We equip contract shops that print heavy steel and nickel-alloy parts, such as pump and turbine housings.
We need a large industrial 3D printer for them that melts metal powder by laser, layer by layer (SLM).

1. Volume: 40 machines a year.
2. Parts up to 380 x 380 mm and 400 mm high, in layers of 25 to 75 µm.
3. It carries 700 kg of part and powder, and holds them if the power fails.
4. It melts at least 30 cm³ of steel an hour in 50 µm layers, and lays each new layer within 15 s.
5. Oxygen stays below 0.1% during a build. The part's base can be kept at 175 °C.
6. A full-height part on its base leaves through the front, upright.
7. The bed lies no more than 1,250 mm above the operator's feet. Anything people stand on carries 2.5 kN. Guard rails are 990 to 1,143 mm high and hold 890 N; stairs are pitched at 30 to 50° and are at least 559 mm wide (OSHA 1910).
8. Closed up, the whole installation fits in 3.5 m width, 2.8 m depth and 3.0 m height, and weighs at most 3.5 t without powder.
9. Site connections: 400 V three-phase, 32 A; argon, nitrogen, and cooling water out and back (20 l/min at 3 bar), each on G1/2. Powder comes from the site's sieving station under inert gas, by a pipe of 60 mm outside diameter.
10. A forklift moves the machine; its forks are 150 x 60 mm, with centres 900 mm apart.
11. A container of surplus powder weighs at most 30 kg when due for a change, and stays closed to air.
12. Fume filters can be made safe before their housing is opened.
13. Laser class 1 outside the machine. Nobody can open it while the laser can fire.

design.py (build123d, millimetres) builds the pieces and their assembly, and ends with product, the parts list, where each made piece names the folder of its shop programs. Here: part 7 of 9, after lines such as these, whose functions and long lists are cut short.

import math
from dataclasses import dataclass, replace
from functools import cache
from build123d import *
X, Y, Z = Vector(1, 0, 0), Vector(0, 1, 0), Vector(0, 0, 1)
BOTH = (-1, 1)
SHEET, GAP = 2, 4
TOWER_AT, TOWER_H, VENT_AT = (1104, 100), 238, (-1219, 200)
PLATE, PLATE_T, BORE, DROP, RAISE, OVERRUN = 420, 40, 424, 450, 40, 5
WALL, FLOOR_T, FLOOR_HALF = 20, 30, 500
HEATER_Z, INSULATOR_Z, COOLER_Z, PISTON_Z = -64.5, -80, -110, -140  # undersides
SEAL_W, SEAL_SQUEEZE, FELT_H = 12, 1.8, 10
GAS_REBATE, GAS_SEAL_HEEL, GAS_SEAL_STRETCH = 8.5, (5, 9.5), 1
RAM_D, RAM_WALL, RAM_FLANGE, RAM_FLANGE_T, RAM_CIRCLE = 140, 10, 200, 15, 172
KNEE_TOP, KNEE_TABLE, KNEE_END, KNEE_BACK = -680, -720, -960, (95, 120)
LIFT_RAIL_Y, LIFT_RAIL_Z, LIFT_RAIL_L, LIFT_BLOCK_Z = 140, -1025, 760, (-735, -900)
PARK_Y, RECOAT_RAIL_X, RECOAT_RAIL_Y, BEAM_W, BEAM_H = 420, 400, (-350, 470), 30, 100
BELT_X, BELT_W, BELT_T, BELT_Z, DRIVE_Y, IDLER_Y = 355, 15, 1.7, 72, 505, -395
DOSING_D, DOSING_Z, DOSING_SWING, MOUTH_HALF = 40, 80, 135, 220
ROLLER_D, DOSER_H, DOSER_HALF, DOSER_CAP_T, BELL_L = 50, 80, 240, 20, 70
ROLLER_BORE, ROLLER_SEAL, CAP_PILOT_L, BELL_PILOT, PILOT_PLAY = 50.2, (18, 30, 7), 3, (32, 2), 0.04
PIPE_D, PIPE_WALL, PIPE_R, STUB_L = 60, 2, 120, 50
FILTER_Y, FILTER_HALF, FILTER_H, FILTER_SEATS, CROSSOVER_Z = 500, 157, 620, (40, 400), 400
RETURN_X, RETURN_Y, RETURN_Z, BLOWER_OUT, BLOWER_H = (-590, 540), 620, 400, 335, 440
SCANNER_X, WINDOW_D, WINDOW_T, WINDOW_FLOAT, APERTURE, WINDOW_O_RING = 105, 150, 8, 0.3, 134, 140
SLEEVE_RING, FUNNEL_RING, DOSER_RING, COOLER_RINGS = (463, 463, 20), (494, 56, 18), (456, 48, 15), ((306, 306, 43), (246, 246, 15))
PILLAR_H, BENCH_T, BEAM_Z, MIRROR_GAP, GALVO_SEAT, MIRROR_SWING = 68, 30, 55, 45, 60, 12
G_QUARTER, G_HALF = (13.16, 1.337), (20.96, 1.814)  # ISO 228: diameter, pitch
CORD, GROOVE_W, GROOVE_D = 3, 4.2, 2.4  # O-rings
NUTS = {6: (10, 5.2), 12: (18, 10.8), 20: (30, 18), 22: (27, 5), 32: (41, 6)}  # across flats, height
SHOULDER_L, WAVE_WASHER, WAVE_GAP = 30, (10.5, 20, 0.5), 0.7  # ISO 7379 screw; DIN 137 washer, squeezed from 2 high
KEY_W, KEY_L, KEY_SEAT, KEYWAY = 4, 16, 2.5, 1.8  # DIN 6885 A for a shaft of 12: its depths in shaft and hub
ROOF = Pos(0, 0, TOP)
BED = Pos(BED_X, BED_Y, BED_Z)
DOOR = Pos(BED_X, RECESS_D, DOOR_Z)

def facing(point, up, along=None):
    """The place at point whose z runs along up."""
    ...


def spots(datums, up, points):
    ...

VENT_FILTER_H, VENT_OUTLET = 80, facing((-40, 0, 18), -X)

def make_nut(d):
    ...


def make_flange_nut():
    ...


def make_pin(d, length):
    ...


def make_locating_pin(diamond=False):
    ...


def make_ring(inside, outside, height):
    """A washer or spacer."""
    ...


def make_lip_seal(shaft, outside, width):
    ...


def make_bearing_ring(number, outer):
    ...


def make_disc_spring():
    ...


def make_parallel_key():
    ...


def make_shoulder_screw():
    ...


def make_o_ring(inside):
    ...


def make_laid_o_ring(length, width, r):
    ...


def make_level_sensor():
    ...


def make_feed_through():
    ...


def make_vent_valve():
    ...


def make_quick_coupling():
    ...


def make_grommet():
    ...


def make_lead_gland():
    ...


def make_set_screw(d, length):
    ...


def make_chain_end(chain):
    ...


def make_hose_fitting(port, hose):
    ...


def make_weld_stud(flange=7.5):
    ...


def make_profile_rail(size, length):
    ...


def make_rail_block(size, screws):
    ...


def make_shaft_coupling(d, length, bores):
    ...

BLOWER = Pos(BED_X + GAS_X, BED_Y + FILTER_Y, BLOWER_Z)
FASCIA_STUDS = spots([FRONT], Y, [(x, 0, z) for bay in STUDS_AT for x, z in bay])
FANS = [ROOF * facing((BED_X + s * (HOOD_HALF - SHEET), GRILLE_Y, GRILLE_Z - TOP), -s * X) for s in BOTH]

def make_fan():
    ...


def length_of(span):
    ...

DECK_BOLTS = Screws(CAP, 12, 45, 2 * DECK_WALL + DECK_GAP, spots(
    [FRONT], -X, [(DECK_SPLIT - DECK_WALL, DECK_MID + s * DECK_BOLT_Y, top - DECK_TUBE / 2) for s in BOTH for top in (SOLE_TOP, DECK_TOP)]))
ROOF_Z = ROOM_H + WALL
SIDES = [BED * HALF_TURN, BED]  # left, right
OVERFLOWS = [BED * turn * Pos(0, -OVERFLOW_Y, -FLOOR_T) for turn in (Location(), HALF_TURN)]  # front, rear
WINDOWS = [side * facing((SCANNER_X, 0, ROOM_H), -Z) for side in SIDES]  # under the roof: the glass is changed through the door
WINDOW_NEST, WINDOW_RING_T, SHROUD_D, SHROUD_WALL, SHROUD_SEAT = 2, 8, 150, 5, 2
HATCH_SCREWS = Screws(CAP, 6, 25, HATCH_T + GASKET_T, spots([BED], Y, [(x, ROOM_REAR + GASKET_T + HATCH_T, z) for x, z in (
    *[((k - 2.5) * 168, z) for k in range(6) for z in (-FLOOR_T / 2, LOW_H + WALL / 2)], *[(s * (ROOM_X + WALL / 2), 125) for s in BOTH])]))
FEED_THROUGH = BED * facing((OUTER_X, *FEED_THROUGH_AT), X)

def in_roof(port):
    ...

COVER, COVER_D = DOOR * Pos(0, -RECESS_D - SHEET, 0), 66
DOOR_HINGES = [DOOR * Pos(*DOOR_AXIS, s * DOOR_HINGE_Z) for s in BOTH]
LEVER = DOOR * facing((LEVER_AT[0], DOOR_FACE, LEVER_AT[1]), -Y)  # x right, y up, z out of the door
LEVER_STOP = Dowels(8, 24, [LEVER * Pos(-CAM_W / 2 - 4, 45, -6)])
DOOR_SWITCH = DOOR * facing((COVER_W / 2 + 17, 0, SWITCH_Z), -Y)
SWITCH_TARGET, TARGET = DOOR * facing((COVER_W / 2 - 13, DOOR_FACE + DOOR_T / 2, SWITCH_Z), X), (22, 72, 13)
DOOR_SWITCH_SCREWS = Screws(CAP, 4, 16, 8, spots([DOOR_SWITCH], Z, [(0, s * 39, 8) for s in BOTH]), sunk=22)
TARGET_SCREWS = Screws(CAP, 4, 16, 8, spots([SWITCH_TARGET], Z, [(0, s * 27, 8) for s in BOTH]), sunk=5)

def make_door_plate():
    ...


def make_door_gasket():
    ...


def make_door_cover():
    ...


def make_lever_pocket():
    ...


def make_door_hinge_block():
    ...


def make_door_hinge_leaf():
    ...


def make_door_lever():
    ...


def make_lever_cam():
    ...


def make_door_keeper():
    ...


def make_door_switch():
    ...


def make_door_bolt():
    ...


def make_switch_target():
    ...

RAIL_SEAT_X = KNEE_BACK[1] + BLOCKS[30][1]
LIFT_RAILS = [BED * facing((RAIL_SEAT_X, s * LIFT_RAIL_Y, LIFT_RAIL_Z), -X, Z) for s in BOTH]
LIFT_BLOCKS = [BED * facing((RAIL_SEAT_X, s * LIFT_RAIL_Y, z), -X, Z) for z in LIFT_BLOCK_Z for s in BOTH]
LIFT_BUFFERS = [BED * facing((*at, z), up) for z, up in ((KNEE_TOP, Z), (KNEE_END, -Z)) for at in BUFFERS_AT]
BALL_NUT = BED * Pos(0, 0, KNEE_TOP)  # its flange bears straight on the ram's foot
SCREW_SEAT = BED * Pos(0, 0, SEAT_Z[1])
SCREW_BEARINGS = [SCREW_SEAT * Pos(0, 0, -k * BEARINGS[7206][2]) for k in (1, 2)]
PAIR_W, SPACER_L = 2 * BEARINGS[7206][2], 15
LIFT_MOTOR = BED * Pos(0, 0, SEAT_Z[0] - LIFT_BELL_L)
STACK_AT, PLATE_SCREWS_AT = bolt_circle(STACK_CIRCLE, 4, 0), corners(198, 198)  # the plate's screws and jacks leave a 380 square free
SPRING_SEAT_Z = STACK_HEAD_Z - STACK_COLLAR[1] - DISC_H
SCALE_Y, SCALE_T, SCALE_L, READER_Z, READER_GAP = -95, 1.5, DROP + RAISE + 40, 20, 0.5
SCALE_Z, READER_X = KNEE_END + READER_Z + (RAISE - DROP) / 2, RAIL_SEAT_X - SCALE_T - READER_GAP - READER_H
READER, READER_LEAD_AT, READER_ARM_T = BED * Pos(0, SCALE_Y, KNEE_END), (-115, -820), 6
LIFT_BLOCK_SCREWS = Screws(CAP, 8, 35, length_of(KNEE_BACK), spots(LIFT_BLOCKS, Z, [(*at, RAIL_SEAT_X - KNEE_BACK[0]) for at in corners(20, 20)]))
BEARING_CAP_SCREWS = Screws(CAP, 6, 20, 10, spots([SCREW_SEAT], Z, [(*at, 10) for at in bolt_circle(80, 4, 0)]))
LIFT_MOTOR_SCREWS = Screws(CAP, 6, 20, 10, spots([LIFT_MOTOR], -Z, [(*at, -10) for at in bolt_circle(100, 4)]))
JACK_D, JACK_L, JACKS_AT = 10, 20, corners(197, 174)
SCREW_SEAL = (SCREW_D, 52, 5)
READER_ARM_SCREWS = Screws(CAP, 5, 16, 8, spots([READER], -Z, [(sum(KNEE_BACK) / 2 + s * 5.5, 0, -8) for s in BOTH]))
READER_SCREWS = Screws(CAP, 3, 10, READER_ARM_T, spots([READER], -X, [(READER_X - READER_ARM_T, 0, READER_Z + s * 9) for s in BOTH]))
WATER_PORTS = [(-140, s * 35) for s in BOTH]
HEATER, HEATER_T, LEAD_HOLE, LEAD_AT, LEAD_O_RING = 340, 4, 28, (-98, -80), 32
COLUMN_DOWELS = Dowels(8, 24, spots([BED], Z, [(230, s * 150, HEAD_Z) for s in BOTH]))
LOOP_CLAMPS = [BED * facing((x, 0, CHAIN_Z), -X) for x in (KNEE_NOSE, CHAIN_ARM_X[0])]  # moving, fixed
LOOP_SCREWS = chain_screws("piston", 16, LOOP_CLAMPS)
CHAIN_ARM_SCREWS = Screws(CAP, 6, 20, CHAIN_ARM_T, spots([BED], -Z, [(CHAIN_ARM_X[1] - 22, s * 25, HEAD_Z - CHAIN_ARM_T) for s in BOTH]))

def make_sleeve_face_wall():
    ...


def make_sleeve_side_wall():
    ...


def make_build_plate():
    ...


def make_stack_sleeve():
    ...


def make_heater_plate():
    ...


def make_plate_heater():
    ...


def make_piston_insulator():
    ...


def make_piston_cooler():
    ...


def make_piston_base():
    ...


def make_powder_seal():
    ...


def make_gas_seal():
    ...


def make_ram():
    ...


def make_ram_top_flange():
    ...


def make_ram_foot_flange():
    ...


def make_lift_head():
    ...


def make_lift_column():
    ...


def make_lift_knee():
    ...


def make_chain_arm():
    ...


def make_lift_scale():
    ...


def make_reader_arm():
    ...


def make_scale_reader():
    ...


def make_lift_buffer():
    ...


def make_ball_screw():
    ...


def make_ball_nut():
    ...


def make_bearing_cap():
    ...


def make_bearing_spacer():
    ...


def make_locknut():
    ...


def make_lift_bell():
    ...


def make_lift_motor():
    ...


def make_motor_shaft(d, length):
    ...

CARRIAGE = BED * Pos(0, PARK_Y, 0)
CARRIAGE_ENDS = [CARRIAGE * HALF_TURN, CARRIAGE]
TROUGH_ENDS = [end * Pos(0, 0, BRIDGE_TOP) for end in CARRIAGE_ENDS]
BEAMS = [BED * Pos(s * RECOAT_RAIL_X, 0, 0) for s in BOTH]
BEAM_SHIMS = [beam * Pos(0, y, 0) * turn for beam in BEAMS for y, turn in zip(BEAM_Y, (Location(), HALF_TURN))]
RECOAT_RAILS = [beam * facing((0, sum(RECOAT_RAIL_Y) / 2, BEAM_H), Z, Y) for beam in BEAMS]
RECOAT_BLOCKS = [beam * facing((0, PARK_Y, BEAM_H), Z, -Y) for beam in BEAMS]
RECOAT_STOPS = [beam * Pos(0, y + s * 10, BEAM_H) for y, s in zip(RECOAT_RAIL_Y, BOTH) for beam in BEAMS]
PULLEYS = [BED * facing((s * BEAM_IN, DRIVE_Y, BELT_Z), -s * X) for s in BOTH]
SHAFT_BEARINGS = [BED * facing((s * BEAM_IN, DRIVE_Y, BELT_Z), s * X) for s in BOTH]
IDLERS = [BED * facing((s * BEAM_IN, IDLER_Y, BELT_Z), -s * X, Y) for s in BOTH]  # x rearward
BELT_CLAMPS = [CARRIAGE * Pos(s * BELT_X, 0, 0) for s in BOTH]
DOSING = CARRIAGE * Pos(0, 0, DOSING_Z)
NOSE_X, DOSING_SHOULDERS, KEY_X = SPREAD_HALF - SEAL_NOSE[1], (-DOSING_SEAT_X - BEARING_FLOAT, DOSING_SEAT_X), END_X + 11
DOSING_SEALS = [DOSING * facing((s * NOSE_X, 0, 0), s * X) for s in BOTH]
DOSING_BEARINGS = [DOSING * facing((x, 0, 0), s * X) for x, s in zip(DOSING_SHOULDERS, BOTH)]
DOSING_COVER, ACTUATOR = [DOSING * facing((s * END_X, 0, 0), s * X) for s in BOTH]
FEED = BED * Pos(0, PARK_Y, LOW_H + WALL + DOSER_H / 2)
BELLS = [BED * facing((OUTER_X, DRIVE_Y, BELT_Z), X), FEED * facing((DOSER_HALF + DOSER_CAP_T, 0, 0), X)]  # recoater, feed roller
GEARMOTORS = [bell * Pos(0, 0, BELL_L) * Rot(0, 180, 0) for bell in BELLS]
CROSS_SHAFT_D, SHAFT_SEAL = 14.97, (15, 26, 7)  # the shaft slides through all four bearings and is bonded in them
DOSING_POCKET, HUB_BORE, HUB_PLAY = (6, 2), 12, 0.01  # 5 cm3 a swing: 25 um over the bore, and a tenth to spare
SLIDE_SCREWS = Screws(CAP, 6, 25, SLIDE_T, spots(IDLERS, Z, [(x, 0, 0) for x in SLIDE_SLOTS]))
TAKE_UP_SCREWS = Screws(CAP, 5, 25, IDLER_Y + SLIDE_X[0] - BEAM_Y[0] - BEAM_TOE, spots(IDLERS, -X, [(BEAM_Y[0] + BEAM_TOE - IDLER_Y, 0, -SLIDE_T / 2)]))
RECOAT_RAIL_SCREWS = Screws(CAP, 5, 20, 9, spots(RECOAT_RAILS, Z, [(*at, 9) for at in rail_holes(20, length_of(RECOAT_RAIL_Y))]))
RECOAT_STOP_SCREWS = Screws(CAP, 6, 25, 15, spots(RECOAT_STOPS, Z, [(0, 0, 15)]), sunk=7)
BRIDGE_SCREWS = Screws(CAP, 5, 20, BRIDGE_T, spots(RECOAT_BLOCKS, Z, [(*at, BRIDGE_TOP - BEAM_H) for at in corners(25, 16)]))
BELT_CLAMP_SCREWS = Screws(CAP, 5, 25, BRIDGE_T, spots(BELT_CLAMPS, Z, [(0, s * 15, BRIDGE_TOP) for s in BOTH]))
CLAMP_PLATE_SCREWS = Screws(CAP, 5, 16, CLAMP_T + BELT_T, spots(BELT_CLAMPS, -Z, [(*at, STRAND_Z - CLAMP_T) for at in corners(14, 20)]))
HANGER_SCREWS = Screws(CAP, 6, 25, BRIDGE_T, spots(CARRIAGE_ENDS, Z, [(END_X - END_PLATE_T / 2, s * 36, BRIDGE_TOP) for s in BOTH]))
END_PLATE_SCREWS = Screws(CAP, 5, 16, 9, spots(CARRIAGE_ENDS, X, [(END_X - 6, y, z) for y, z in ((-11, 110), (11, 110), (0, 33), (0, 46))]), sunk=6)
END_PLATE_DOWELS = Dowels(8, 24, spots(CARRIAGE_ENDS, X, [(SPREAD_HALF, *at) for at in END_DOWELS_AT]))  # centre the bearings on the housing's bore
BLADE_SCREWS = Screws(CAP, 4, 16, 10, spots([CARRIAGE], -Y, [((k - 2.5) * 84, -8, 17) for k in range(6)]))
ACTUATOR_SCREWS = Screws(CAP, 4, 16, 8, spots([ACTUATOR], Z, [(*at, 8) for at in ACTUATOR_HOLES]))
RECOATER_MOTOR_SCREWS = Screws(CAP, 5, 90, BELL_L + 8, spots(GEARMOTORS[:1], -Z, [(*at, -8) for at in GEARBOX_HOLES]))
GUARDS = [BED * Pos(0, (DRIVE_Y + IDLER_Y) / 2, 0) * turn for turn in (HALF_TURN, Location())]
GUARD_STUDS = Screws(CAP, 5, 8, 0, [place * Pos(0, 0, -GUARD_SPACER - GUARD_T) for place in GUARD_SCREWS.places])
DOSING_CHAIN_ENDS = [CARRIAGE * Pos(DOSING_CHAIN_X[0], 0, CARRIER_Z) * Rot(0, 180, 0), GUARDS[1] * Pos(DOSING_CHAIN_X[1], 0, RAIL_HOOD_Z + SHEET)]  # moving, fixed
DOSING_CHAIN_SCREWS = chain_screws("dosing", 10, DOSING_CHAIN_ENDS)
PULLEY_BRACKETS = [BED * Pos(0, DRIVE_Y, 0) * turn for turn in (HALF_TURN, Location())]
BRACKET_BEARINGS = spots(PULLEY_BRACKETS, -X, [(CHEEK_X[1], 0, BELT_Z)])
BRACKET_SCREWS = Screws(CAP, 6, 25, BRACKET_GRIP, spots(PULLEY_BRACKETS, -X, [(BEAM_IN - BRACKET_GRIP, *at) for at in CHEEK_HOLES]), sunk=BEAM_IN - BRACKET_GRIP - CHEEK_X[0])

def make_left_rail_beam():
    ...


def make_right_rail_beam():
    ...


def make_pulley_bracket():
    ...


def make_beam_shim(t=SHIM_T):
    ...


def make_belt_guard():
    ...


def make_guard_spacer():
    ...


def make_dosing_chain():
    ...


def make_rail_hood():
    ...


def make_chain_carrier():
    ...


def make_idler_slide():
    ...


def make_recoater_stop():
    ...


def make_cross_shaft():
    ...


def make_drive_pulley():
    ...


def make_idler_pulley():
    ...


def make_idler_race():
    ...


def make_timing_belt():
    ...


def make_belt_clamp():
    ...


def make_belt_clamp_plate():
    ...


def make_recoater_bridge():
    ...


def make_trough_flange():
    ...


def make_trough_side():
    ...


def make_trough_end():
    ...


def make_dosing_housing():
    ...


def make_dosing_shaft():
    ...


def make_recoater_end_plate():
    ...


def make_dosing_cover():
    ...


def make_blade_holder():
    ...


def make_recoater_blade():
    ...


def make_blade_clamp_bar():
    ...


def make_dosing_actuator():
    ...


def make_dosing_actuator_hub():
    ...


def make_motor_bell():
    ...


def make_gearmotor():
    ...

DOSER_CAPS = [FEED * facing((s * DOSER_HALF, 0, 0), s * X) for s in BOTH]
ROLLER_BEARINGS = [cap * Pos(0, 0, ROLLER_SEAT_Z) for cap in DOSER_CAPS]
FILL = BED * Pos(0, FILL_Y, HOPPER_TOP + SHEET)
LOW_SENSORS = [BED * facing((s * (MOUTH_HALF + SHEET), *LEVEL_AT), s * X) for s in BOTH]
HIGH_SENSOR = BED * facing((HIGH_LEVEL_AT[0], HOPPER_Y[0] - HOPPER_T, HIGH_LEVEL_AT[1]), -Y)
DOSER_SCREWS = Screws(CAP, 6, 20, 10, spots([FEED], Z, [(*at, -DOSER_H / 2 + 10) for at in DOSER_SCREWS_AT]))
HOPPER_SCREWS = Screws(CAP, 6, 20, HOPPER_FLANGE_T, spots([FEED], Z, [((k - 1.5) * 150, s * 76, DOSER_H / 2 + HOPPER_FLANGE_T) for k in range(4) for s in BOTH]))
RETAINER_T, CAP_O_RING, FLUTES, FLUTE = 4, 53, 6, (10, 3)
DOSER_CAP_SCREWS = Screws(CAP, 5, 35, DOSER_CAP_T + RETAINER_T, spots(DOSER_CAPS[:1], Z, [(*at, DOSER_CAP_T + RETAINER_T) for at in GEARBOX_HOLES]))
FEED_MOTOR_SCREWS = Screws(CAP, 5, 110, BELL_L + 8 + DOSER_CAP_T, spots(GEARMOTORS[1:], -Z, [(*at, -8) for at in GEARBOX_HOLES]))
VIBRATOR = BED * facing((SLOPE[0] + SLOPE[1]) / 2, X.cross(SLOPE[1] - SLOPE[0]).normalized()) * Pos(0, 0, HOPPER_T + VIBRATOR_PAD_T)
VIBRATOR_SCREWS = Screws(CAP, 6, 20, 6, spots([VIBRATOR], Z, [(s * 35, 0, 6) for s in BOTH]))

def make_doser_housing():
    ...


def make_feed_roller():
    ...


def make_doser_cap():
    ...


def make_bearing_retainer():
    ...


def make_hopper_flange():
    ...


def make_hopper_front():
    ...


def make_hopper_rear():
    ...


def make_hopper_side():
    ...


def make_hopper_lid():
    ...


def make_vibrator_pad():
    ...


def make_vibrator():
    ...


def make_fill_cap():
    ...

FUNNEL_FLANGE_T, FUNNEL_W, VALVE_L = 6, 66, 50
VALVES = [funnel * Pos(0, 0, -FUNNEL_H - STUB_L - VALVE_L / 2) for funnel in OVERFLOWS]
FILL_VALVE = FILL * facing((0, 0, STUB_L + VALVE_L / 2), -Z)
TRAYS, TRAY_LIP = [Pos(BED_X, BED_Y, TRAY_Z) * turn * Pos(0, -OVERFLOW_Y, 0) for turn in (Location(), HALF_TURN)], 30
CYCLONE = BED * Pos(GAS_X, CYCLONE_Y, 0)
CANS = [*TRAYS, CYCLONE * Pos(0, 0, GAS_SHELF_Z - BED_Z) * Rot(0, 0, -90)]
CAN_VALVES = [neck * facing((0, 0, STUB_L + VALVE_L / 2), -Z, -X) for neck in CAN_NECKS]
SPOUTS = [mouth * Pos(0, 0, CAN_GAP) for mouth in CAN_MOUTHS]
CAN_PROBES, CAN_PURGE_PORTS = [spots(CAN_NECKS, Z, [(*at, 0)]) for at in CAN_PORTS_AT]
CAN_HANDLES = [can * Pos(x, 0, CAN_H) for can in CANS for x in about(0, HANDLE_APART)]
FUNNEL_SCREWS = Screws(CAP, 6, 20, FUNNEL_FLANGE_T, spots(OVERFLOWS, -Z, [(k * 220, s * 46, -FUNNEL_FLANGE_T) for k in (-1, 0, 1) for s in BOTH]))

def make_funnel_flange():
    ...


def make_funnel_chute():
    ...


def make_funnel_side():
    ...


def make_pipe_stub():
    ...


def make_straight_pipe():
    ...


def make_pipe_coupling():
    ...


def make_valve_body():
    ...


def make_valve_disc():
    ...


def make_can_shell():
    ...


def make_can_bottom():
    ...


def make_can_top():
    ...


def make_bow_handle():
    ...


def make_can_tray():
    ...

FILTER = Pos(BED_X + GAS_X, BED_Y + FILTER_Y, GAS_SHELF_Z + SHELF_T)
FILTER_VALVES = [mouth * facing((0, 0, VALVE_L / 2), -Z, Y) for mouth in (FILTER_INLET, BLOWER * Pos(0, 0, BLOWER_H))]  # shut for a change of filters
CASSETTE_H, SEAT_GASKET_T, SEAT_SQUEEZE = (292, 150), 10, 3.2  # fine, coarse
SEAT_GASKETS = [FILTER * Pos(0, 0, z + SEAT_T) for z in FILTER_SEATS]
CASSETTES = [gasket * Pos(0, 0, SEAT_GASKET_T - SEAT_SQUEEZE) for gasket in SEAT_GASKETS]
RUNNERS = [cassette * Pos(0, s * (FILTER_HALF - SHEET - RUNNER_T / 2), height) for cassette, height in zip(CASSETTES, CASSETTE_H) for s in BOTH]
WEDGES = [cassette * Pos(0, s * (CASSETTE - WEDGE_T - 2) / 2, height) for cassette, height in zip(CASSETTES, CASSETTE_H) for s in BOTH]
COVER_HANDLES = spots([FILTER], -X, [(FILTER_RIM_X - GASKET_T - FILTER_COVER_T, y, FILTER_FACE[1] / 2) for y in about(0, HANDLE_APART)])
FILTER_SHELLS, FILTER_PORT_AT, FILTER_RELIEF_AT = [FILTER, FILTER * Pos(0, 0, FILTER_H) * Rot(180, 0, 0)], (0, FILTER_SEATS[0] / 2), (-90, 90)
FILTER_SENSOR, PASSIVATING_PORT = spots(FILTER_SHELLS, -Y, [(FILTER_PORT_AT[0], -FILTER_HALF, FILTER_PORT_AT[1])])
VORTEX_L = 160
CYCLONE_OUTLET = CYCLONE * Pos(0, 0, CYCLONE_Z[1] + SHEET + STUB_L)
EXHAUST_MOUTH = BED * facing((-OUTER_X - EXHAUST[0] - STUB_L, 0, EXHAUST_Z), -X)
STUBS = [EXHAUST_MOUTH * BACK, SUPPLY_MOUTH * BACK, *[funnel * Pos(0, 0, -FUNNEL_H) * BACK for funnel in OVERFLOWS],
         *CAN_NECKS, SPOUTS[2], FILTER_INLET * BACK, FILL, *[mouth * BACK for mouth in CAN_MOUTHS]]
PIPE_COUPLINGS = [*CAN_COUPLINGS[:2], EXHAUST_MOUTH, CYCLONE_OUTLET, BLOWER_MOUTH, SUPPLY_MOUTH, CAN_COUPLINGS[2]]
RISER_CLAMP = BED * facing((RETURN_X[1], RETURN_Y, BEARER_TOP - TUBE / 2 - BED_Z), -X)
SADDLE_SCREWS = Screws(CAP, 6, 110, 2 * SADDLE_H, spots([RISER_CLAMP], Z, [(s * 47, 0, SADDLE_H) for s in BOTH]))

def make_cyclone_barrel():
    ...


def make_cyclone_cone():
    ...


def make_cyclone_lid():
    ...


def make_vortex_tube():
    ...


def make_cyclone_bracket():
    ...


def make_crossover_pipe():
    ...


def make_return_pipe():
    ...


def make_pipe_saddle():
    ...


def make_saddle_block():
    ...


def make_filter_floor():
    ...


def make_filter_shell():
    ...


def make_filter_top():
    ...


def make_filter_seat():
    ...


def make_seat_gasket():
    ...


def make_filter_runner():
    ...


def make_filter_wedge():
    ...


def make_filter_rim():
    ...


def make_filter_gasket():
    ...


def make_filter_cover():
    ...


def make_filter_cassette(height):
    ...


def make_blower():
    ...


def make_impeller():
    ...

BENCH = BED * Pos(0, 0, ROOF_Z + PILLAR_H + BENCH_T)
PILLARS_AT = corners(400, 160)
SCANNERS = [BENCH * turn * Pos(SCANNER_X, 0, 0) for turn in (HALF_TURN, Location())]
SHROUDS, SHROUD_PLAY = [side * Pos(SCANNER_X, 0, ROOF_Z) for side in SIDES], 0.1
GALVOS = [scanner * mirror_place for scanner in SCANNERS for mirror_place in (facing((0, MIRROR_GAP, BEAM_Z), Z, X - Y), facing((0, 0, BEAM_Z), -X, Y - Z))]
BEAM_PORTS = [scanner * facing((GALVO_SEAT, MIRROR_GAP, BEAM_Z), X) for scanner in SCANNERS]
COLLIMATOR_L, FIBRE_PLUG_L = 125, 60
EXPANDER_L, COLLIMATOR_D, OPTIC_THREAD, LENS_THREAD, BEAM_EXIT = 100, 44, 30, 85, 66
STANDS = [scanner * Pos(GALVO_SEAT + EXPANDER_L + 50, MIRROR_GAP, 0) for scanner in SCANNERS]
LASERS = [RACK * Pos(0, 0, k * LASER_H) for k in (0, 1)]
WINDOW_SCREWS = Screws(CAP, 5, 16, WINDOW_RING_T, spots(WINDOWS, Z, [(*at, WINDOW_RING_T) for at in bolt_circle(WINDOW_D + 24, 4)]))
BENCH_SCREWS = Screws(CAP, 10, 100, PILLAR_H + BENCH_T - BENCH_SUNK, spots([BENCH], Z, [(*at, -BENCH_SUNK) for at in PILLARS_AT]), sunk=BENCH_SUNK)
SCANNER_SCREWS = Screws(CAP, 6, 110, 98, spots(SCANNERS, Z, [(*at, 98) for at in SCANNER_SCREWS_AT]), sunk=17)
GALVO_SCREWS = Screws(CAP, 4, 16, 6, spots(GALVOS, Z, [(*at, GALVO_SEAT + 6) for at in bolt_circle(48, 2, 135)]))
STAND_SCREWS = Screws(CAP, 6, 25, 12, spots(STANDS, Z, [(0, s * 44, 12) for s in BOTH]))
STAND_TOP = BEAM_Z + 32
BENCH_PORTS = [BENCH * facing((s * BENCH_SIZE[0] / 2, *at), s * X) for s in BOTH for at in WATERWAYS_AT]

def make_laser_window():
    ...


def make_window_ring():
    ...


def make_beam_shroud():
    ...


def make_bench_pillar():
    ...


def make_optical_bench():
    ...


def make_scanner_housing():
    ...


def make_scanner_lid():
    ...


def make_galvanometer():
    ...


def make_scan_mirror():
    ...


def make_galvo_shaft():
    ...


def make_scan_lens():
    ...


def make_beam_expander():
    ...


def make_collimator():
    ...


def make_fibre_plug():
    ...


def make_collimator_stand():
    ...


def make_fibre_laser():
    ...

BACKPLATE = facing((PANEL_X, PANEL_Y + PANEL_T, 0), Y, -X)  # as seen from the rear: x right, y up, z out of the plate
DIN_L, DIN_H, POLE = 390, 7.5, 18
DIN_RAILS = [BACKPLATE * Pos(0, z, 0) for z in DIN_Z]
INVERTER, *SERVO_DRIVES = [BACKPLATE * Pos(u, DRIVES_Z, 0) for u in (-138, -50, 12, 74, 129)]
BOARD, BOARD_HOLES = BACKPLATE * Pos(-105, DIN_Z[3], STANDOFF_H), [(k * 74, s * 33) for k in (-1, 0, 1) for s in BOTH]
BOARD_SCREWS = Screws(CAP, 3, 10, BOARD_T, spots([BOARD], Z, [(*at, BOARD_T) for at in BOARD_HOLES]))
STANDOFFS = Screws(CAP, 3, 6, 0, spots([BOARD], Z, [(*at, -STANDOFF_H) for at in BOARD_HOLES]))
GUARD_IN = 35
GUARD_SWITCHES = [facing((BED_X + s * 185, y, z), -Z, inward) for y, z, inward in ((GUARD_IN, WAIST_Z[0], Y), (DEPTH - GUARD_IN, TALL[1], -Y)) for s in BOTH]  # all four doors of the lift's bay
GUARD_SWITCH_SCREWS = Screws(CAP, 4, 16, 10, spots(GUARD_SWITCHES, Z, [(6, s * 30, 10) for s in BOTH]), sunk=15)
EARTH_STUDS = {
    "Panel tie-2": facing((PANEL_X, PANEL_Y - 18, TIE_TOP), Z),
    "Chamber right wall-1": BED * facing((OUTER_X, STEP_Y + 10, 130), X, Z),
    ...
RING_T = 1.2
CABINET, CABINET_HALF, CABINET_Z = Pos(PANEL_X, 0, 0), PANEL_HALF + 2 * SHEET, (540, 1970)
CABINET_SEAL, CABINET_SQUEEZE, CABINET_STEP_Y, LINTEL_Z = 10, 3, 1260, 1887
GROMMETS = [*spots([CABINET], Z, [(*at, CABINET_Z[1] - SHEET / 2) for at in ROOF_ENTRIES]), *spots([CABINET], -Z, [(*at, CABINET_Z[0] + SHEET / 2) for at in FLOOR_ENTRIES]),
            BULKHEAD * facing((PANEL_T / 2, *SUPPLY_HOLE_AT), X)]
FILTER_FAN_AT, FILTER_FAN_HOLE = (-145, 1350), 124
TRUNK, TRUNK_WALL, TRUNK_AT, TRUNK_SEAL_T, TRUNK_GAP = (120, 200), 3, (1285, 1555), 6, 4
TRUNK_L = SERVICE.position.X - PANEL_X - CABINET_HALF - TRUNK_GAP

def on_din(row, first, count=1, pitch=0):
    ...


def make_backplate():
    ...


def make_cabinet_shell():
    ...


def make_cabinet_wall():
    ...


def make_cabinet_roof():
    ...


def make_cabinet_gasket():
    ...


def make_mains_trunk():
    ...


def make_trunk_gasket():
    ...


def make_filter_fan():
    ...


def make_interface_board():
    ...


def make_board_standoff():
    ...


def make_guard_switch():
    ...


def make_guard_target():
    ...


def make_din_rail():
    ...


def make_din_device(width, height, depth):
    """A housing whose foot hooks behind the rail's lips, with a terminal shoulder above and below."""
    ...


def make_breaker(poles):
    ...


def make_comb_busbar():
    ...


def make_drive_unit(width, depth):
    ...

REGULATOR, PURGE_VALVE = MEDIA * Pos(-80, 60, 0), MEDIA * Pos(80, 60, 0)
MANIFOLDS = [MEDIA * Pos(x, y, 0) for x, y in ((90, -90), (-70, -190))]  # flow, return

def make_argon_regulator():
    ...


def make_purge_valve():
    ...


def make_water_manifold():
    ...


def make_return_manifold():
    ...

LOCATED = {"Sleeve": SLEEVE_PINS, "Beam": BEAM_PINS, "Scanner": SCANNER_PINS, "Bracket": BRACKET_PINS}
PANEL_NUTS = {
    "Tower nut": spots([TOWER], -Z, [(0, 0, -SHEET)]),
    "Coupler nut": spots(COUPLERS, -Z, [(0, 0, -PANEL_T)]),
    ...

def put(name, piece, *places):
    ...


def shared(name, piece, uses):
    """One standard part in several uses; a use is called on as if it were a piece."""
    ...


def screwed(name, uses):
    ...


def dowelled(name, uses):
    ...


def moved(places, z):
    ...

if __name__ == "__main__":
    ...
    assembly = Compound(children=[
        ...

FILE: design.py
        *put("Vent valve", make_vent_valve(), *moved(in_roof("vent"), z=VENT_FILTER_H)),  # Vent valve
        *put("Feed-through", make_feed_through(), FEED_THROUGH),  # Feed-through
        *put("Sleeve O-ring", make_laid_o_ring(*SLEEVE_RING), BED * Pos(0, 0, GROOVE_D / 2 - FLOOR_T)),  # Sleeve O-ring
        *put("Funnel O-ring", make_laid_o_ring(*FUNNEL_RING), *moved(OVERFLOWS, z=GROOVE_D / 2)),  # Funnel O-ring
        *put("Door plate", make_door_plate(), DOOR),  # Door plate
        *put("Door gasket", make_door_gasket(), DOOR),  # Door gasket
        *put("Door cover", make_door_cover(), COVER),  # Door cover
        *put("Lever pocket", make_lever_pocket(), DOOR),  # Lever pocket
        *put("Door hinge block", make_door_hinge_block(), *DOOR_HINGES),  # Door hinge block
        *put("Door hinge leaf", make_door_hinge_leaf(), *DOOR_HINGES),  # Door hinge leaf
        *put("Door hinge pin", make_pin(10, 80), *moved(DOOR_HINGES, z=-40)),  # Door hinge pin
        *put("Door lever", make_door_lever(), LEVER),  # Door lever
        *put("Lever cam", make_lever_cam(), LEVER),  # Lever cam
        *put("Lever washer", make_ring(*WAVE_WASHER), LEVER * Pos(0, 0, SHOULDER_L - WAVE_GAP)),  # Lever washer
        *put("Door keeper", make_door_keeper(), LEVER),  # Door keeper
        *put("Door switch", make_door_switch(), DOOR_SWITCH),  # Door switch
        *put("Door bolt", make_door_bolt(), DOOR_SWITCH),  # Door bolt
        *put("Switch target", make_switch_target(), SWITCH_TARGET),  # Switch target
        *put("Sleeve face wall", make_sleeve_face_wall(), *SIDES),  # Sleeve face wall
        *put("Sleeve side wall", make_sleeve_side_wall(), *SIDES),  # Sleeve side wall
        *put("Build plate", make_build_plate(), BED),  # Build plate
        *put("Jack screw", make_set_screw(JACK_D, JACK_L), *[BED * Pos(*at, JACK_L - PLATE_T) for at in JACKS_AT]),  # Jack screw
        *put("Heater plate", make_heater_plate(), BED),  # Heater plate
        *put("Plate heater", make_plate_heater(), BED),  # Plate heater
        *put("Piston insulator", make_piston_insulator(), BED),  # Piston insulator
        *put("Piston cooler", make_piston_cooler(), BED),  # Piston cooler
        *put("Piston base", make_piston_base(), BED),  # Piston base
        *put("Outer cooler O-ring", make_laid_o_ring(*COOLER_RINGS[0]), BED * Pos(0, 0, COOLER_Z + GROOVE_D / 2)),  # Outer cooler O-ring
        *put("Inner cooler O-ring", make_laid_o_ring(*COOLER_RINGS[1]), BED * Pos(0, 0, COOLER_Z + GROOVE_D / 2)),  # Inner cooler O-ring
        *put("Water fitting", make_hose_fitting(G_QUARTER, 8), *spots([BED], -Z, [(*at, PISTON_Z) for at in WATER_PORTS]), *BENCH_PORTS),  # Water fitting
        *put("Lead O-ring", make_o_ring(LEAD_O_RING), BED * Pos(*LEAD_AT, COOLER_Z + GROOVE_D / 2)),  # Lead O-ring

        *put("Lead gland", make_lead_gland(), BED * facing((*LEAD_AT, PISTON_Z), -Z)),  # Lead gland
        *put("Powder seal", make_powder_seal(), BED * Pos(0, 0, INSULATOR_Z - FELT_H)),  # Powder seal
        *put("Gas seal", make_gas_seal(), BED * Pos(0, 0, COOLER_Z - GAS_REBATE)),  # Gas seal
        *put("Stack sleeve", make_stack_sleeve(), *[BED * Pos(*at, INSULATOR_Z) for at in STACK_AT]),  # Stack sleeve
        *put("Disc spring", make_disc_spring(), *[BED * Pos(*at, SPRING_SEAT_Z) for at in STACK_AT]),  # Disc spring
        *put("Ram", make_ram(), BED * Pos(0, 0, KNEE_TOP + RAM_FLANGE_T)),  # Ram
        *put("Ram top flange", make_ram_top_flange(), BED * Pos(0, 0, PISTON_Z - RAM_FLANGE_T)),  # Ram top flange
        *put("Ram foot flange", make_ram_foot_flange(), BED * Pos(0, 0, KNEE_TOP)),  # Ram foot flange
        *put("Lift head", make_lift_head(), BED),  # Lift head
        *put("Lift column", make_lift_column(), BED),  # Lift column
        *put("Chain arm", make_chain_arm(), BED),  # Chain arm
        *put("Loop clamp", make_chain_end("piston"), *LOOP_CLAMPS),  # Loop clamp
        *put("Lift knee", make_lift_knee(), BED),  # Lift knee
        *put("Lift buffer", make_lift_buffer(), *LIFT_BUFFERS),  # Lift buffer
        *put("Lift rail", make_profile_rail(30, LIFT_RAIL_L), *LIFT_RAILS),  # Lift rail
        *put("Lift block", make_rail_block(30, LIFT_BLOCK_SCREWS), *LIFT_BLOCKS),  # Lift block
        *put("Lift scale", make_lift_scale(), BED * Pos(RAIL_SEAT_X, SCALE_Y, SCALE_Z)),  # Lift scale
        *put("Reader arm", make_reader_arm(), READER),  # Reader arm
        *put("Scale reader", make_scale_reader(), READER * facing((READER_X, 0, READER_Z), X)),  # Scale reader
        *put("Ball screw", make_ball_screw(), SCREW_SEAT),  # Ball screw
        *put("Ball nut", make_ball_nut(), BALL_NUT),  # Ball nut
        *put("Screw bearing outer ring", make_bearing_ring(7206, True), *SCREW_BEARINGS),  # Screw bearing outer ring
        *put("Screw bearing inner ring", make_bearing_ring(7206, False), *SCREW_BEARINGS),  # Screw bearing inner ring
        *put("Bearing cap", make_bearing_cap(), SCREW_SEAT),  # Bearing cap
        *put("Screw seal", make_lip_seal(*SCREW_SEAL), SCREW_SEAT * facing((0, 0, 10), -Z)),  # Screw seal
        *put("Bearing spacer", make_bearing_spacer(), SCREW_SEAT * Pos(0, 0, -PAIR_W - SPACER_L)),  # Bearing spacer
        *put("Locknut", make_locknut(), SCREW_SEAT * Pos(0, 0, -PAIR_W - SPACER_L - 7)),  # Locknut
        *put("Lift coupling", make_shaft_coupling(55, 66, (22, 20)), LIFT_MOTOR * Pos(0, 0, 10)),  # Lift coupling
        *put("Lift bell", make_lift_bell(), LIFT_MOTOR),  # Lift bell
        *put("Lift motor", make_lift_motor(), LIFT_MOTOR),  # Lift motor
        *put("Lift motor shaft", make_motor_shaft(22, 36), LIFT_MOTOR),  # Lift motor shaft
        *put("Left rail beam", make_left_rail_beam(), BEAMS[0]),  # Left rail beam
        *put("Right rail beam", make_right_rail_beam(), BEAMS[1]),  # Right rail beam
        *put("Pulley bracket", make_pulley_bracket(), *PULLEY_BRACKETS),  # Pulley bracket
        *put("Beam shim", make_beam_shim(), *BEAM_SHIMS),  # Beam shim
        *put("Belt guard", make_belt_guard(), *GUARDS),  # Belt guard
        *put("Guard spacer", make_guard_spacer(), *GUARD_STUDS.places),  # Guard spacer
        *put("Rail hood", make_rail_hood(), *GUARDS),  # Rail hood
        *put("Chain carrier", make_chain_carrier(), CARRIAGE),  # Chain carrier
        *put("Dosing chain end", make_chain_end("dosing"), DOSING_CHAIN_ENDS[0]),  # Dosing chain end
        *put("Dosing chain", make_dosing_chain(), DOSING_CHAIN_ENDS[1]),  # Dosing chain
        *put("Recoater rail", make_profile_rail(20, length_of(RECOAT_RAIL_Y)), *RECOAT_RAILS),  # Recoater rail
        *put("Recoater block", make_rail_block(20, BRIDGE_SCREWS), *RECOAT_BLOCKS),  # Recoater block
        *put("Recoater stop", make_recoater_stop(), *RECOAT_STOPS),  # Recoater stop
        *put("Cross shaft", make_cross_shaft(), BELLS[0]),  # Cross shaft
        *put("Drive pulley", make_drive_pulley(), *PULLEYS),  # Drive pulley
        *put("Idler pulley", make_idler_pulley(), *IDLERS),  # Idler pulley
        *put("Idler race", make_idler_race(), *IDLERS),  # Idler race
        *put("Idler slide", make_idler_slide(), *IDLERS),  # Idler slide
        *put("Timing belt", make_timing_belt(), *[BED * Pos(s * BELT_X, (DRIVE_Y + IDLER_Y) / 2, BELT_Z) for s in BOTH]),  # Timing belt
        *put("Belt clamp", make_belt_clamp(), *BELT_CLAMPS),  # Belt clamp
        *put("Belt clamp plate", make_belt_clamp_plate(), *BELT_CLAMPS),  # Belt clamp plate
        *put("Recoater bridge", make_recoater_bridge(), CARRIAGE),  # Recoater bridge
        *put("Trough flange", make_trough_flange(), TROUGH_ENDS[1]),  # Trough flange
        *put("Trough side", make_trough_side(), *TROUGH_ENDS),  # Trough side
        *put("Trough end", make_trough_end(), *TROUGH_ENDS),  # Trough end
        *put("Dosing housing", make_dosing_housing(), CARRIAGE),  # Dosing housing
        *put("Dosing shaft", make_dosing_shaft(), DOSING),  # Dosing shaft
        *put("Dosing key", make_parallel_key(), DOSING * Pos(KEY_X, 0, HUB_BORE / 2 - KEY_SEAT)),  # Dosing key
        *put("Dosing cover", make_dosing_cover(), DOSING_COVER),  # Dosing cover
        *put("Recoater end plate", make_recoater_end_plate(), *CARRIAGE_ENDS),  # Recoater end plate
        *put("Blade holder", make_blade_holder(), CARRIAGE),  # Blade holder
        *put("Recoater blade", make_recoater_blade(), CARRIAGE),  # Recoater blade
        *put("Blade clamp bar", make_blade_clamp_bar(), CARRIAGE),  # Blade clamp bar
        *put("Dosing actuator", make_dosing_actuator(), ACTUATOR),  # Dosing actuator
        *put("Dosing actuator hub", make_dosing_actuator_hub(), ACTUATOR),  # Dosing actuator hub
        *put("Motor bell", make_motor_bell(), *BELLS),  # Motor bell
        *put("Gearmotor", make_gearmotor(), *GEARMOTORS),  # Gearmotor
        *put("Gearmotor shaft", make_motor_shaft(16, 30), *GEARMOTORS),  # Gearmotor shaft
        *put("Shaft coupling", make_shaft_coupling(40, 40, (15, 16)), *moved(BELLS, z=17)),  # Shaft coupling
        *screwed("Recoater motor screw", RECOATER_MOTOR_SCREWS),  # Recoater motor screw
        *put("Lip seal", make_lip_seal(*SHAFT_SEAL), BELLS[0] * Pos(0, 0, -BELL_PILOT[1] - SHAFT_SEAL[2] - 1)),  # Lip seal
        *put("Doser housing", make_doser_housing(), FEED),  # Doser housing
        *put("Doser O-ring", make_laid_o_ring(*DOSER_RING), *[FEED * Pos(0, 0, s * (DOSER_H - GROOVE_D) / 2) for s in BOTH]),  # Doser O-ring
        *put("Feed roller", make_feed_roller(), FEED),  # Feed roller
        *put("Doser cap", make_doser_cap(), *DOSER_CAPS),  # Doser cap
        *shared("Roller seal", make_lip_seal(*ROLLER_SEAL), {"Feed seal": moved(DOSER_CAPS, z=-CAP_PILOT_L), "Dosing seal": DOSING_SEALS}),  # Roller seal
        *put("Cap O-ring", make_o_ring(CAP_O_RING), *moved(DOSER_CAPS, z=GROOVE_D / 2)),  # Cap O-ring
        *put("Bearing retainer", make_bearing_retainer(), DOSER_CAPS[0] * Pos(0, 0, DOSER_CAP_T)),  # Bearing retainer
        *screwed("Doser cap screw", DOSER_CAP_SCREWS),  # Doser cap screw
        *screwed("Feed motor screw", FEED_MOTOR_SCREWS),  # Feed motor screw
        *put("Hopper flange", make_hopper_flange(), FEED),  # Hopper flange
        *put("Hopper front", make_hopper_front(), BED),  # Hopper front
        *put("Hopper rear", make_hopper_rear(), BED),  # Hopper rear
        *put("Hopper side", make_hopper_side(), *[BED * Pos(s * (MOUTH_HALF + SHEET / 2), 0, 0) for s in BOTH]),  # Hopper side
        *put("Hopper lid", make_hopper_lid(), FILL),  # Hopper lid
        *put("Fill cap", make_fill_cap(), FILL * Pos(0, 0, STUB_L + VALVE_L)),  # Fill cap
        *put("Vibrator pad", make_vibrator_pad(), VIBRATOR),  # Vibrator pad
        *put("Vibrator", make_vibrator(), VIBRATOR),  # Vibrator
        *put("Funnel flange", make_funnel_flange(), *OVERFLOWS),  # Funnel flange
        *put("Funnel chute", make_funnel_chute(), *OVERFLOWS),  # Funnel chute
        *put("Funnel side", make_funnel_side(), *spots(OVERFLOWS, Z, [(0, s * (FUNNEL_W + SHEET) / 2, 0) for s in BOTH])),  # Funnel side
        *put("Valve body", make_valve_body(), *VALVES, *FILTER_VALVES, CAN_VALVES[2], FILL_VALVE, *CAN_VALVES[:2]),  # Valve body
        *put("Valve disc", make_valve_disc(), *VALVES, *FILTER_VALVES, CAN_VALVES[2], FILL_VALVE * Rot(0, 90, 0), *CAN_VALVES[:2]),  # Valve disc
        *shared("Straight pipe", make_straight_pipe(), {"Downpipe": SPOUTS[:2], "Cyclone inlet": [EXHAUST_MOUTH], "Suction pipe": [BLOWER * Pos(0, 0, BLOWER_H + VALVE_L)]}),  # Straight pipe
        *put("Can shell", make_can_shell(), *CANS),  # Can shell
        *put("Can bottom", make_can_bottom(), *CANS),  # Can bottom
        *put("Can top", make_can_top(), *CANS),  # Can top
        *shared("Bow handle", make_bow_handle(), {"Can handle": CAN_HANDLES, "Cover handle": COVER_HANDLES}),  # Bow handle
        *put("Can tray", make_can_tray(), *TRAYS),  # Can tray
        *put("Pipe stub", make_pipe_stub(), *STUBS),  # Pipe stub
        *put("Pipe coupling", make_pipe_coupling(), *PIPE_COUPLINGS),  # Pipe coupling
        *put("Cyclone barrel", make_cyclone_barrel(), CYCLONE),  # Cyclone barrel
        *put("Cyclone cone", make_cyclone_cone(), CYCLONE),  # Cyclone cone
        *put("Cyclone lid", make_cyclone_lid(), CYCLONE),  # Cyclone lid
        *put("Vortex tube", make_vortex_tube(), CYCLONE_OUTLET * Pos(0, 0, -VORTEX_L)),  # Vortex tube
        *put("Cyclone bracket", make_cyclone_bracket(), CYCLONE),  # Cyclone bracket
        *put("Crossover pipe", make_crossover_pipe(), CYCLONE),  # Crossover pipe
        *put("Return pipe", make_return_pipe(), BED),  # Return pipe
        *put("Saddle block", make_saddle_block(), RISER_CLAMP),  # Saddle block
        *put("Pipe saddle", make_pipe_saddle(), RISER_CLAMP * Rot(180, 0, 0), RISER_CLAMP),  # Pipe saddle
        *put("Filter floor", make_filter_floor(), FILTER),  # Filter floor
        *put("Filter shell", make_filter_shell(), *FILTER_SHELLS),  # Filter shell
        *put("Filter top", make_filter_top(), FILTER),  # Filter top
        *put("Filter seat", make_filter_seat(), *[FILTER * Pos(0, 0, z) for z in FILTER_SEATS]),  # Filter seat
        *put("Filter rim", make_filter_rim(), FILTER),  # Filter rim
        *put("Filter gasket", make_filter_gasket(), FILTER),  # Filter gasket
        *put("Filter cover", make_filter_cover(), FILTER),  # Filter cover
        *put("Seat gasket", make_seat_gasket(), *SEAT_GASKETS),  # Seat gasket
        *put("Filter runner", make_filter_runner(), *RUNNERS),  # Filter runner
        *put("Filter wedge", make_filter_wedge(), *WEDGES),  # Filter wedge
        *put("Passivating coupling", make_quick_coupling(), PASSIVATING_PORT, *CAN_PURGE_PORTS),  # Passivating coupling
        *put("Fine filter", make_filter_cassette(CASSETTE_H[0]), CASSETTES[0]),  # Fine filter
        *put("Coarse filter", make_filter_cassette(CASSETTE_H[1]), CASSETTES[1]),  # Coarse filter
        *shared("Level sensor", make_level_sensor(), {"Low sensor": LOW_SENSORS, "High sensor": [HIGH_SENSOR], "Can probe": CAN_PROBES}),  # Level sensor
        *put("Blower", make_blower(), BLOWER),  # Blower
        *put("Impeller", make_impeller(), BLOWER * Pos(0, 0, BLOWER_OUT)),  # Impeller
        *put("Laser window", make_laser_window(), *WINDOWS),  # Laser window
        *shared("Window O-ring", make_o_ring(WINDOW_O_RING), {"Glass O-ring": moved(WINDOWS, z=WINDOW_NEST - WINDOW_T - GROOVE_D / 2), "Shroud O-ring": moved(SHROUDS, z=PILLAR_H + (GROOVE_D - SHROUD_PLAY) / 2)}),  # Window O-ring
        *put("Window ring", make_window_ring(), *WINDOWS),  # Window ring
        *put("Beam shroud", make_beam_shroud(), *SHROUDS),  # Beam shroud
        *put("Bench pillar", make_bench_pillar(), *[BED * Pos(*at, ROOF_Z) for at in PILLARS_AT]),  # Bench pillar
        *put("Optical bench", make_optical_bench(), BENCH),  # Optical bench
        *screwed("Bench screw", BENCH_SCREWS),  # Bench screw
        *put("Scanner housing", make_scanner_housing(), *SCANNERS),  # Scanner housing
        *put("Scanner lid", make_scanner_lid(), *SCANNERS),  # Scanner lid
        *put("Galvanometer", make_galvanometer(), *GALVOS),  # Galvanometer
        *put("Galvo shaft", make_galvo_shaft(), *GALVOS),  # Galvo shaft
        *put("Scan mirror", make_scan_mirror(), *GALVOS),  # Scan mirror
        *put("Scan lens", make_scan_lens(), *SCANNERS),  # Scan lens
        *put("Beam expander", make_beam_expander(), *BEAM_PORTS),  # Beam expander
        *put("Collimator", make_collimator(), *moved(BEAM_PORTS, z=EXPANDER_L)),  # Collimator
        *put("Fibre plug", make_fibre_plug(), *moved(BEAM_PORTS, z=EXPANDER_L + COLLIMATOR_L)),  # Fibre plug
        *put("Collimator stand", make_collimator_stand(), *STANDS),  # Collimator stand
        *put("Collimator screw", make_set_screw(5, 10), *moved(STANDS, z=STAND_TOP)),  # Collimator screw
        *put("Fibre laser", make_fibre_laser(), *LASERS),  # Fibre laser
        *put("Backplate", make_backplate(), BACKPLATE),  # Backplate
        *put("Cabinet shell", make_cabinet_shell(), CABINET),  # Cabinet shell
        *put("Cabinet wall", make_cabinet_wall(), CABINET),  # Cabinet wall
        *put("Cabinet roof", make_cabinet_roof(), CABINET),  # Cabinet roof
        *put("Cabinet gasket", make_cabinet_gasket(), CABINET),  # Cabinet gasket
        *put("Mains trunk", make_mains_trunk(), CABINET * Pos(CABINET_HALF + TRUNK_GAP + TRUNK_L / 2, *TRUNK_AT)),  # Mains trunk
        *put("Trunk gasket", make_trunk_gasket(), CABINET * Pos(CABINET_HALF, *TRUNK_AT)),  # Trunk gasket
        *put("Grommet", make_grommet(), *GROMMETS),  # Grommet
        *put("Filter fan", make_filter_fan(), CABINET * Pos(*FILTER_FAN_AT, LINTEL_Z)),  # Filter fan
        *put("DIN rail", make_din_rail(), *DIN_RAILS),  # DIN rail
        *put("Main breaker", make_breaker(4), *on_din(0, -7.5 * POLE)),  # Main breaker
        *put("Branch breaker", make_breaker(2), *on_din(0, -4.5 * POLE, 6, 2 * POLE)),  # Branch breaker
        *put("Blower breaker", make_breaker(3), *on_din(0, 8 * POLE)),  # Blower breaker
        *put("Comb busbar", make_comb_busbar(), DIN_RAILS[0]),  # Comb busbar
        *put("Earth bar", make_din_device(86, 56, 48), *on_din(1, -140)),  # Earth bar
        *put("Terminal strip", make_din_device(93, 56, 48), *on_din(1, -48), *on_din(2, 122)),  # Terminal strip
        *put("Contactor", make_din_device(45, 85, 100), *on_din(1, 46, 2, 46.5)),  # Contactor
        *put("Heater relay", make_din_device(22.5, 80, 100), *on_din(1, 11)),  # Heater relay
        *put("Temperature limiter", make_din_device(22.5, 100, 115), *on_din(2, -171)),  # Temperature limiter
        *put("Coil fuse", make_din_device(8, 56, 60), *on_din(2, 174)),  # Coil fuse
        *put("Control supply", make_din_device(63, 125, 120), *on_din(1, 151)),  # Control supply
        *put("Servo drive", make_drive_unit(60, 170), *SERVO_DRIVES[:3]),  # Servo drive
        *put("Dosing amplifier", make_drive_unit(44, 100), SERVO_DRIVES[3]),  # Dosing amplifier
        *put("Blower inverter", make_drive_unit(110, 150), INVERTER),  # Blower inverter
        *put("Dosing supply", make_din_device(40, 125, 120), *on_din(2, -91)),  # Dosing supply
        *put("Scanner supply", make_din_device(45, 125, 120), *on_din(2, -136)),  # Scanner supply
        *put("Scan controller", make_din_device(70, 125, 130), *on_din(2, -34, 2, 72)),  # Scan controller
        *put("Safety relay", make_din_device(67.5, 100, 115), *on_din(3, 18)),  # Safety relay
        *put("PLC", make_din_device(130, 100, 82), *on_din(3, 118)),  # PLC
        *put("Interface board", make_interface_board(), BOARD),  # Interface board
        *put("Board standoff", make_board_standoff(), *STANDOFFS.places),  # Board standoff
        *put("Guard switch", make_guard_switch(), *GUARD_SWITCHES),  # Guard switch
        *put("Guard target", make_guard_target(), *[switch * facing((SHEET - GUARD_IN, 0, 17), X) for switch in GUARD_SWITCHES]),  # Guard target
        *put("Argon regulator", make_argon_regulator(), REGULATOR),  # Argon regulator
        *put("Purge valve", make_purge_valve(), PURGE_VALVE),  # Purge valve
        *put("Water manifold", make_water_manifold(), MANIFOLDS[0]),  # Water manifold
        *put("Return manifold", make_return_manifold(), MANIFOLDS[1]),  # Return manifold
        *shared("Panel nut", make_nut(22), PANEL_NUTS),  # Panel nut
        *shared("Nut M12", make_nut(12), {"Vent nut": spots([ROOF], -Z, [(*VENT_AT, -SHEET)]), "Deck nut": moved(DECK_BOLTS.places, z=-DECK_BOLTS.grip - NUTS[12][1])}),  # Nut M12
        *shared("Fan", make_fan(), {"Hood fan": FANS}),  # Fan
        *put("Fascia stud", make_weld_stud(), *FASCIA_STUDS),  # Fascia stud
        *put("Earth stud", make_weld_stud(flange=14), *EARTH_STUDS.values()),  # Earth stud
        *shared("Nut M6", make_flange_nut(), {"Earth nut": moved(EARTH_STUDS.values(), z=0.8 + RING_T), "Fascia nut": moved(FASCIA_STUDS, z=SHEET)}),  # Nut M6
        *shared("Ball bearing outer ring", make_bearing_ring(6002, True), {"Shaft bearing outer ring": SHAFT_BEARINGS, "Roller bearing outer ring": ROLLER_BEARINGS, "Dosing bearing outer ring": DOSING_BEARINGS, "Bracket bearing outer ring": BRACKET_BEARINGS}),  # Ball bearing outer ring
        *shared("Ball bearing inner ring", make_bearing_ring(6002, False), {"Shaft bearing inner ring": SHAFT_BEARINGS, "Roller bearing inner ring": ROLLER_BEARINGS, "Dosing bearing inner ring": DOSING_BEARINGS, "Bracket bearing inner ring": BRACKET_BEARINGS}),  # Ball bearing inner ring
        *shared("Shoulder screw", make_shoulder_screw(), {"Lever pivot": [LEVER]}),  # Shoulder screw
        *dowelled("Dowel 8x24", {"Column dowel": COLUMN_DOWELS, "Lever stop pin": LEVER_STOP, "End plate dowel": END_PLATE_DOWELS}),  # Dowel 8x24
        *shared("Round pin", make_locating_pin(), {f"{use} pin": pins.rounds for use, pins in LOCATED.items()}),  # Round pin
        *shared("Diamond pin", make_locating_pin(diamond=True), {f"{use} diamond": pins.diamonds for use, pins in LOCATED.items()}),  # Diamond pin

        *screwed("Cap screw M3x10", {"Dosing chain screw": DOSING_CHAIN_SCREWS, "Board screw": BOARD_SCREWS, "Reader screw": READER_SCREWS}),  # Cap screw M3x10
        *screwed("Cap screw M4x16", {"Target screw": TARGET_SCREWS, "Actuator screw": ACTUATOR_SCREWS, "Galvo screw": GALVO_SCREWS, "Blade screw": BLADE_SCREWS, "Door switch screw": DOOR_SWITCH_SCREWS, "Guard switch screw": GUARD_SWITCH_SCREWS}),  # Cap screw M4x16
        *screwed("Cap screw M5x16, thread lock", {"Loop screw": LOOP_SCREWS, "Reader arm screw": READER_ARM_SCREWS, "Clamp plate screw": CLAMP_PLATE_SCREWS, "End plate screw": END_PLATE_SCREWS, "Window screw": WINDOW_SCREWS}),  # Cap screw M5x16, thread lock
        *screwed("Cap screw M5x20, thread lock", {"Recoat rail screw": RECOAT_RAIL_SCREWS, "Bridge screw": BRIDGE_SCREWS}),  # Cap screw M5x20, thread lock
        *screwed("Cap screw M5x25, thread lock", {"Take-up screw": TAKE_UP_SCREWS, "Belt clamp screw": BELT_CLAMP_SCREWS}),  # Cap screw M5x25, thread lock
        *screwed("Cap screw M6x20, thread lock", {"Bearing cap screw": BEARING_CAP_SCREWS, "Lift motor screw": LIFT_MOTOR_SCREWS, "Doser screw": DOSER_SCREWS, "Hopper screw": HOPPER_SCREWS, "Chain arm screw": CHAIN_ARM_SCREWS, "Vibrator screw": VIBRATOR_SCREWS, "Funnel screw": FUNNEL_SCREWS}),  # Cap screw M6x20, thread lock
        *screwed("Cap screw M6x25", {"Hatch screw": HATCH_SCREWS, "Recoat stop screw": RECOAT_STOP_SCREWS, "Slide screw": SLIDE_SCREWS, "Stand screw": STAND_SCREWS, "Hanger screw": HANGER_SCREWS, "Bracket screw": BRACKET_SCREWS}),  # Cap screw M6x25
        *screwed("Cap screw M6x110", {"Scanner screw": SCANNER_SCREWS, "Saddle screw": SADDLE_SCREWS}),  # Cap screw M6x110
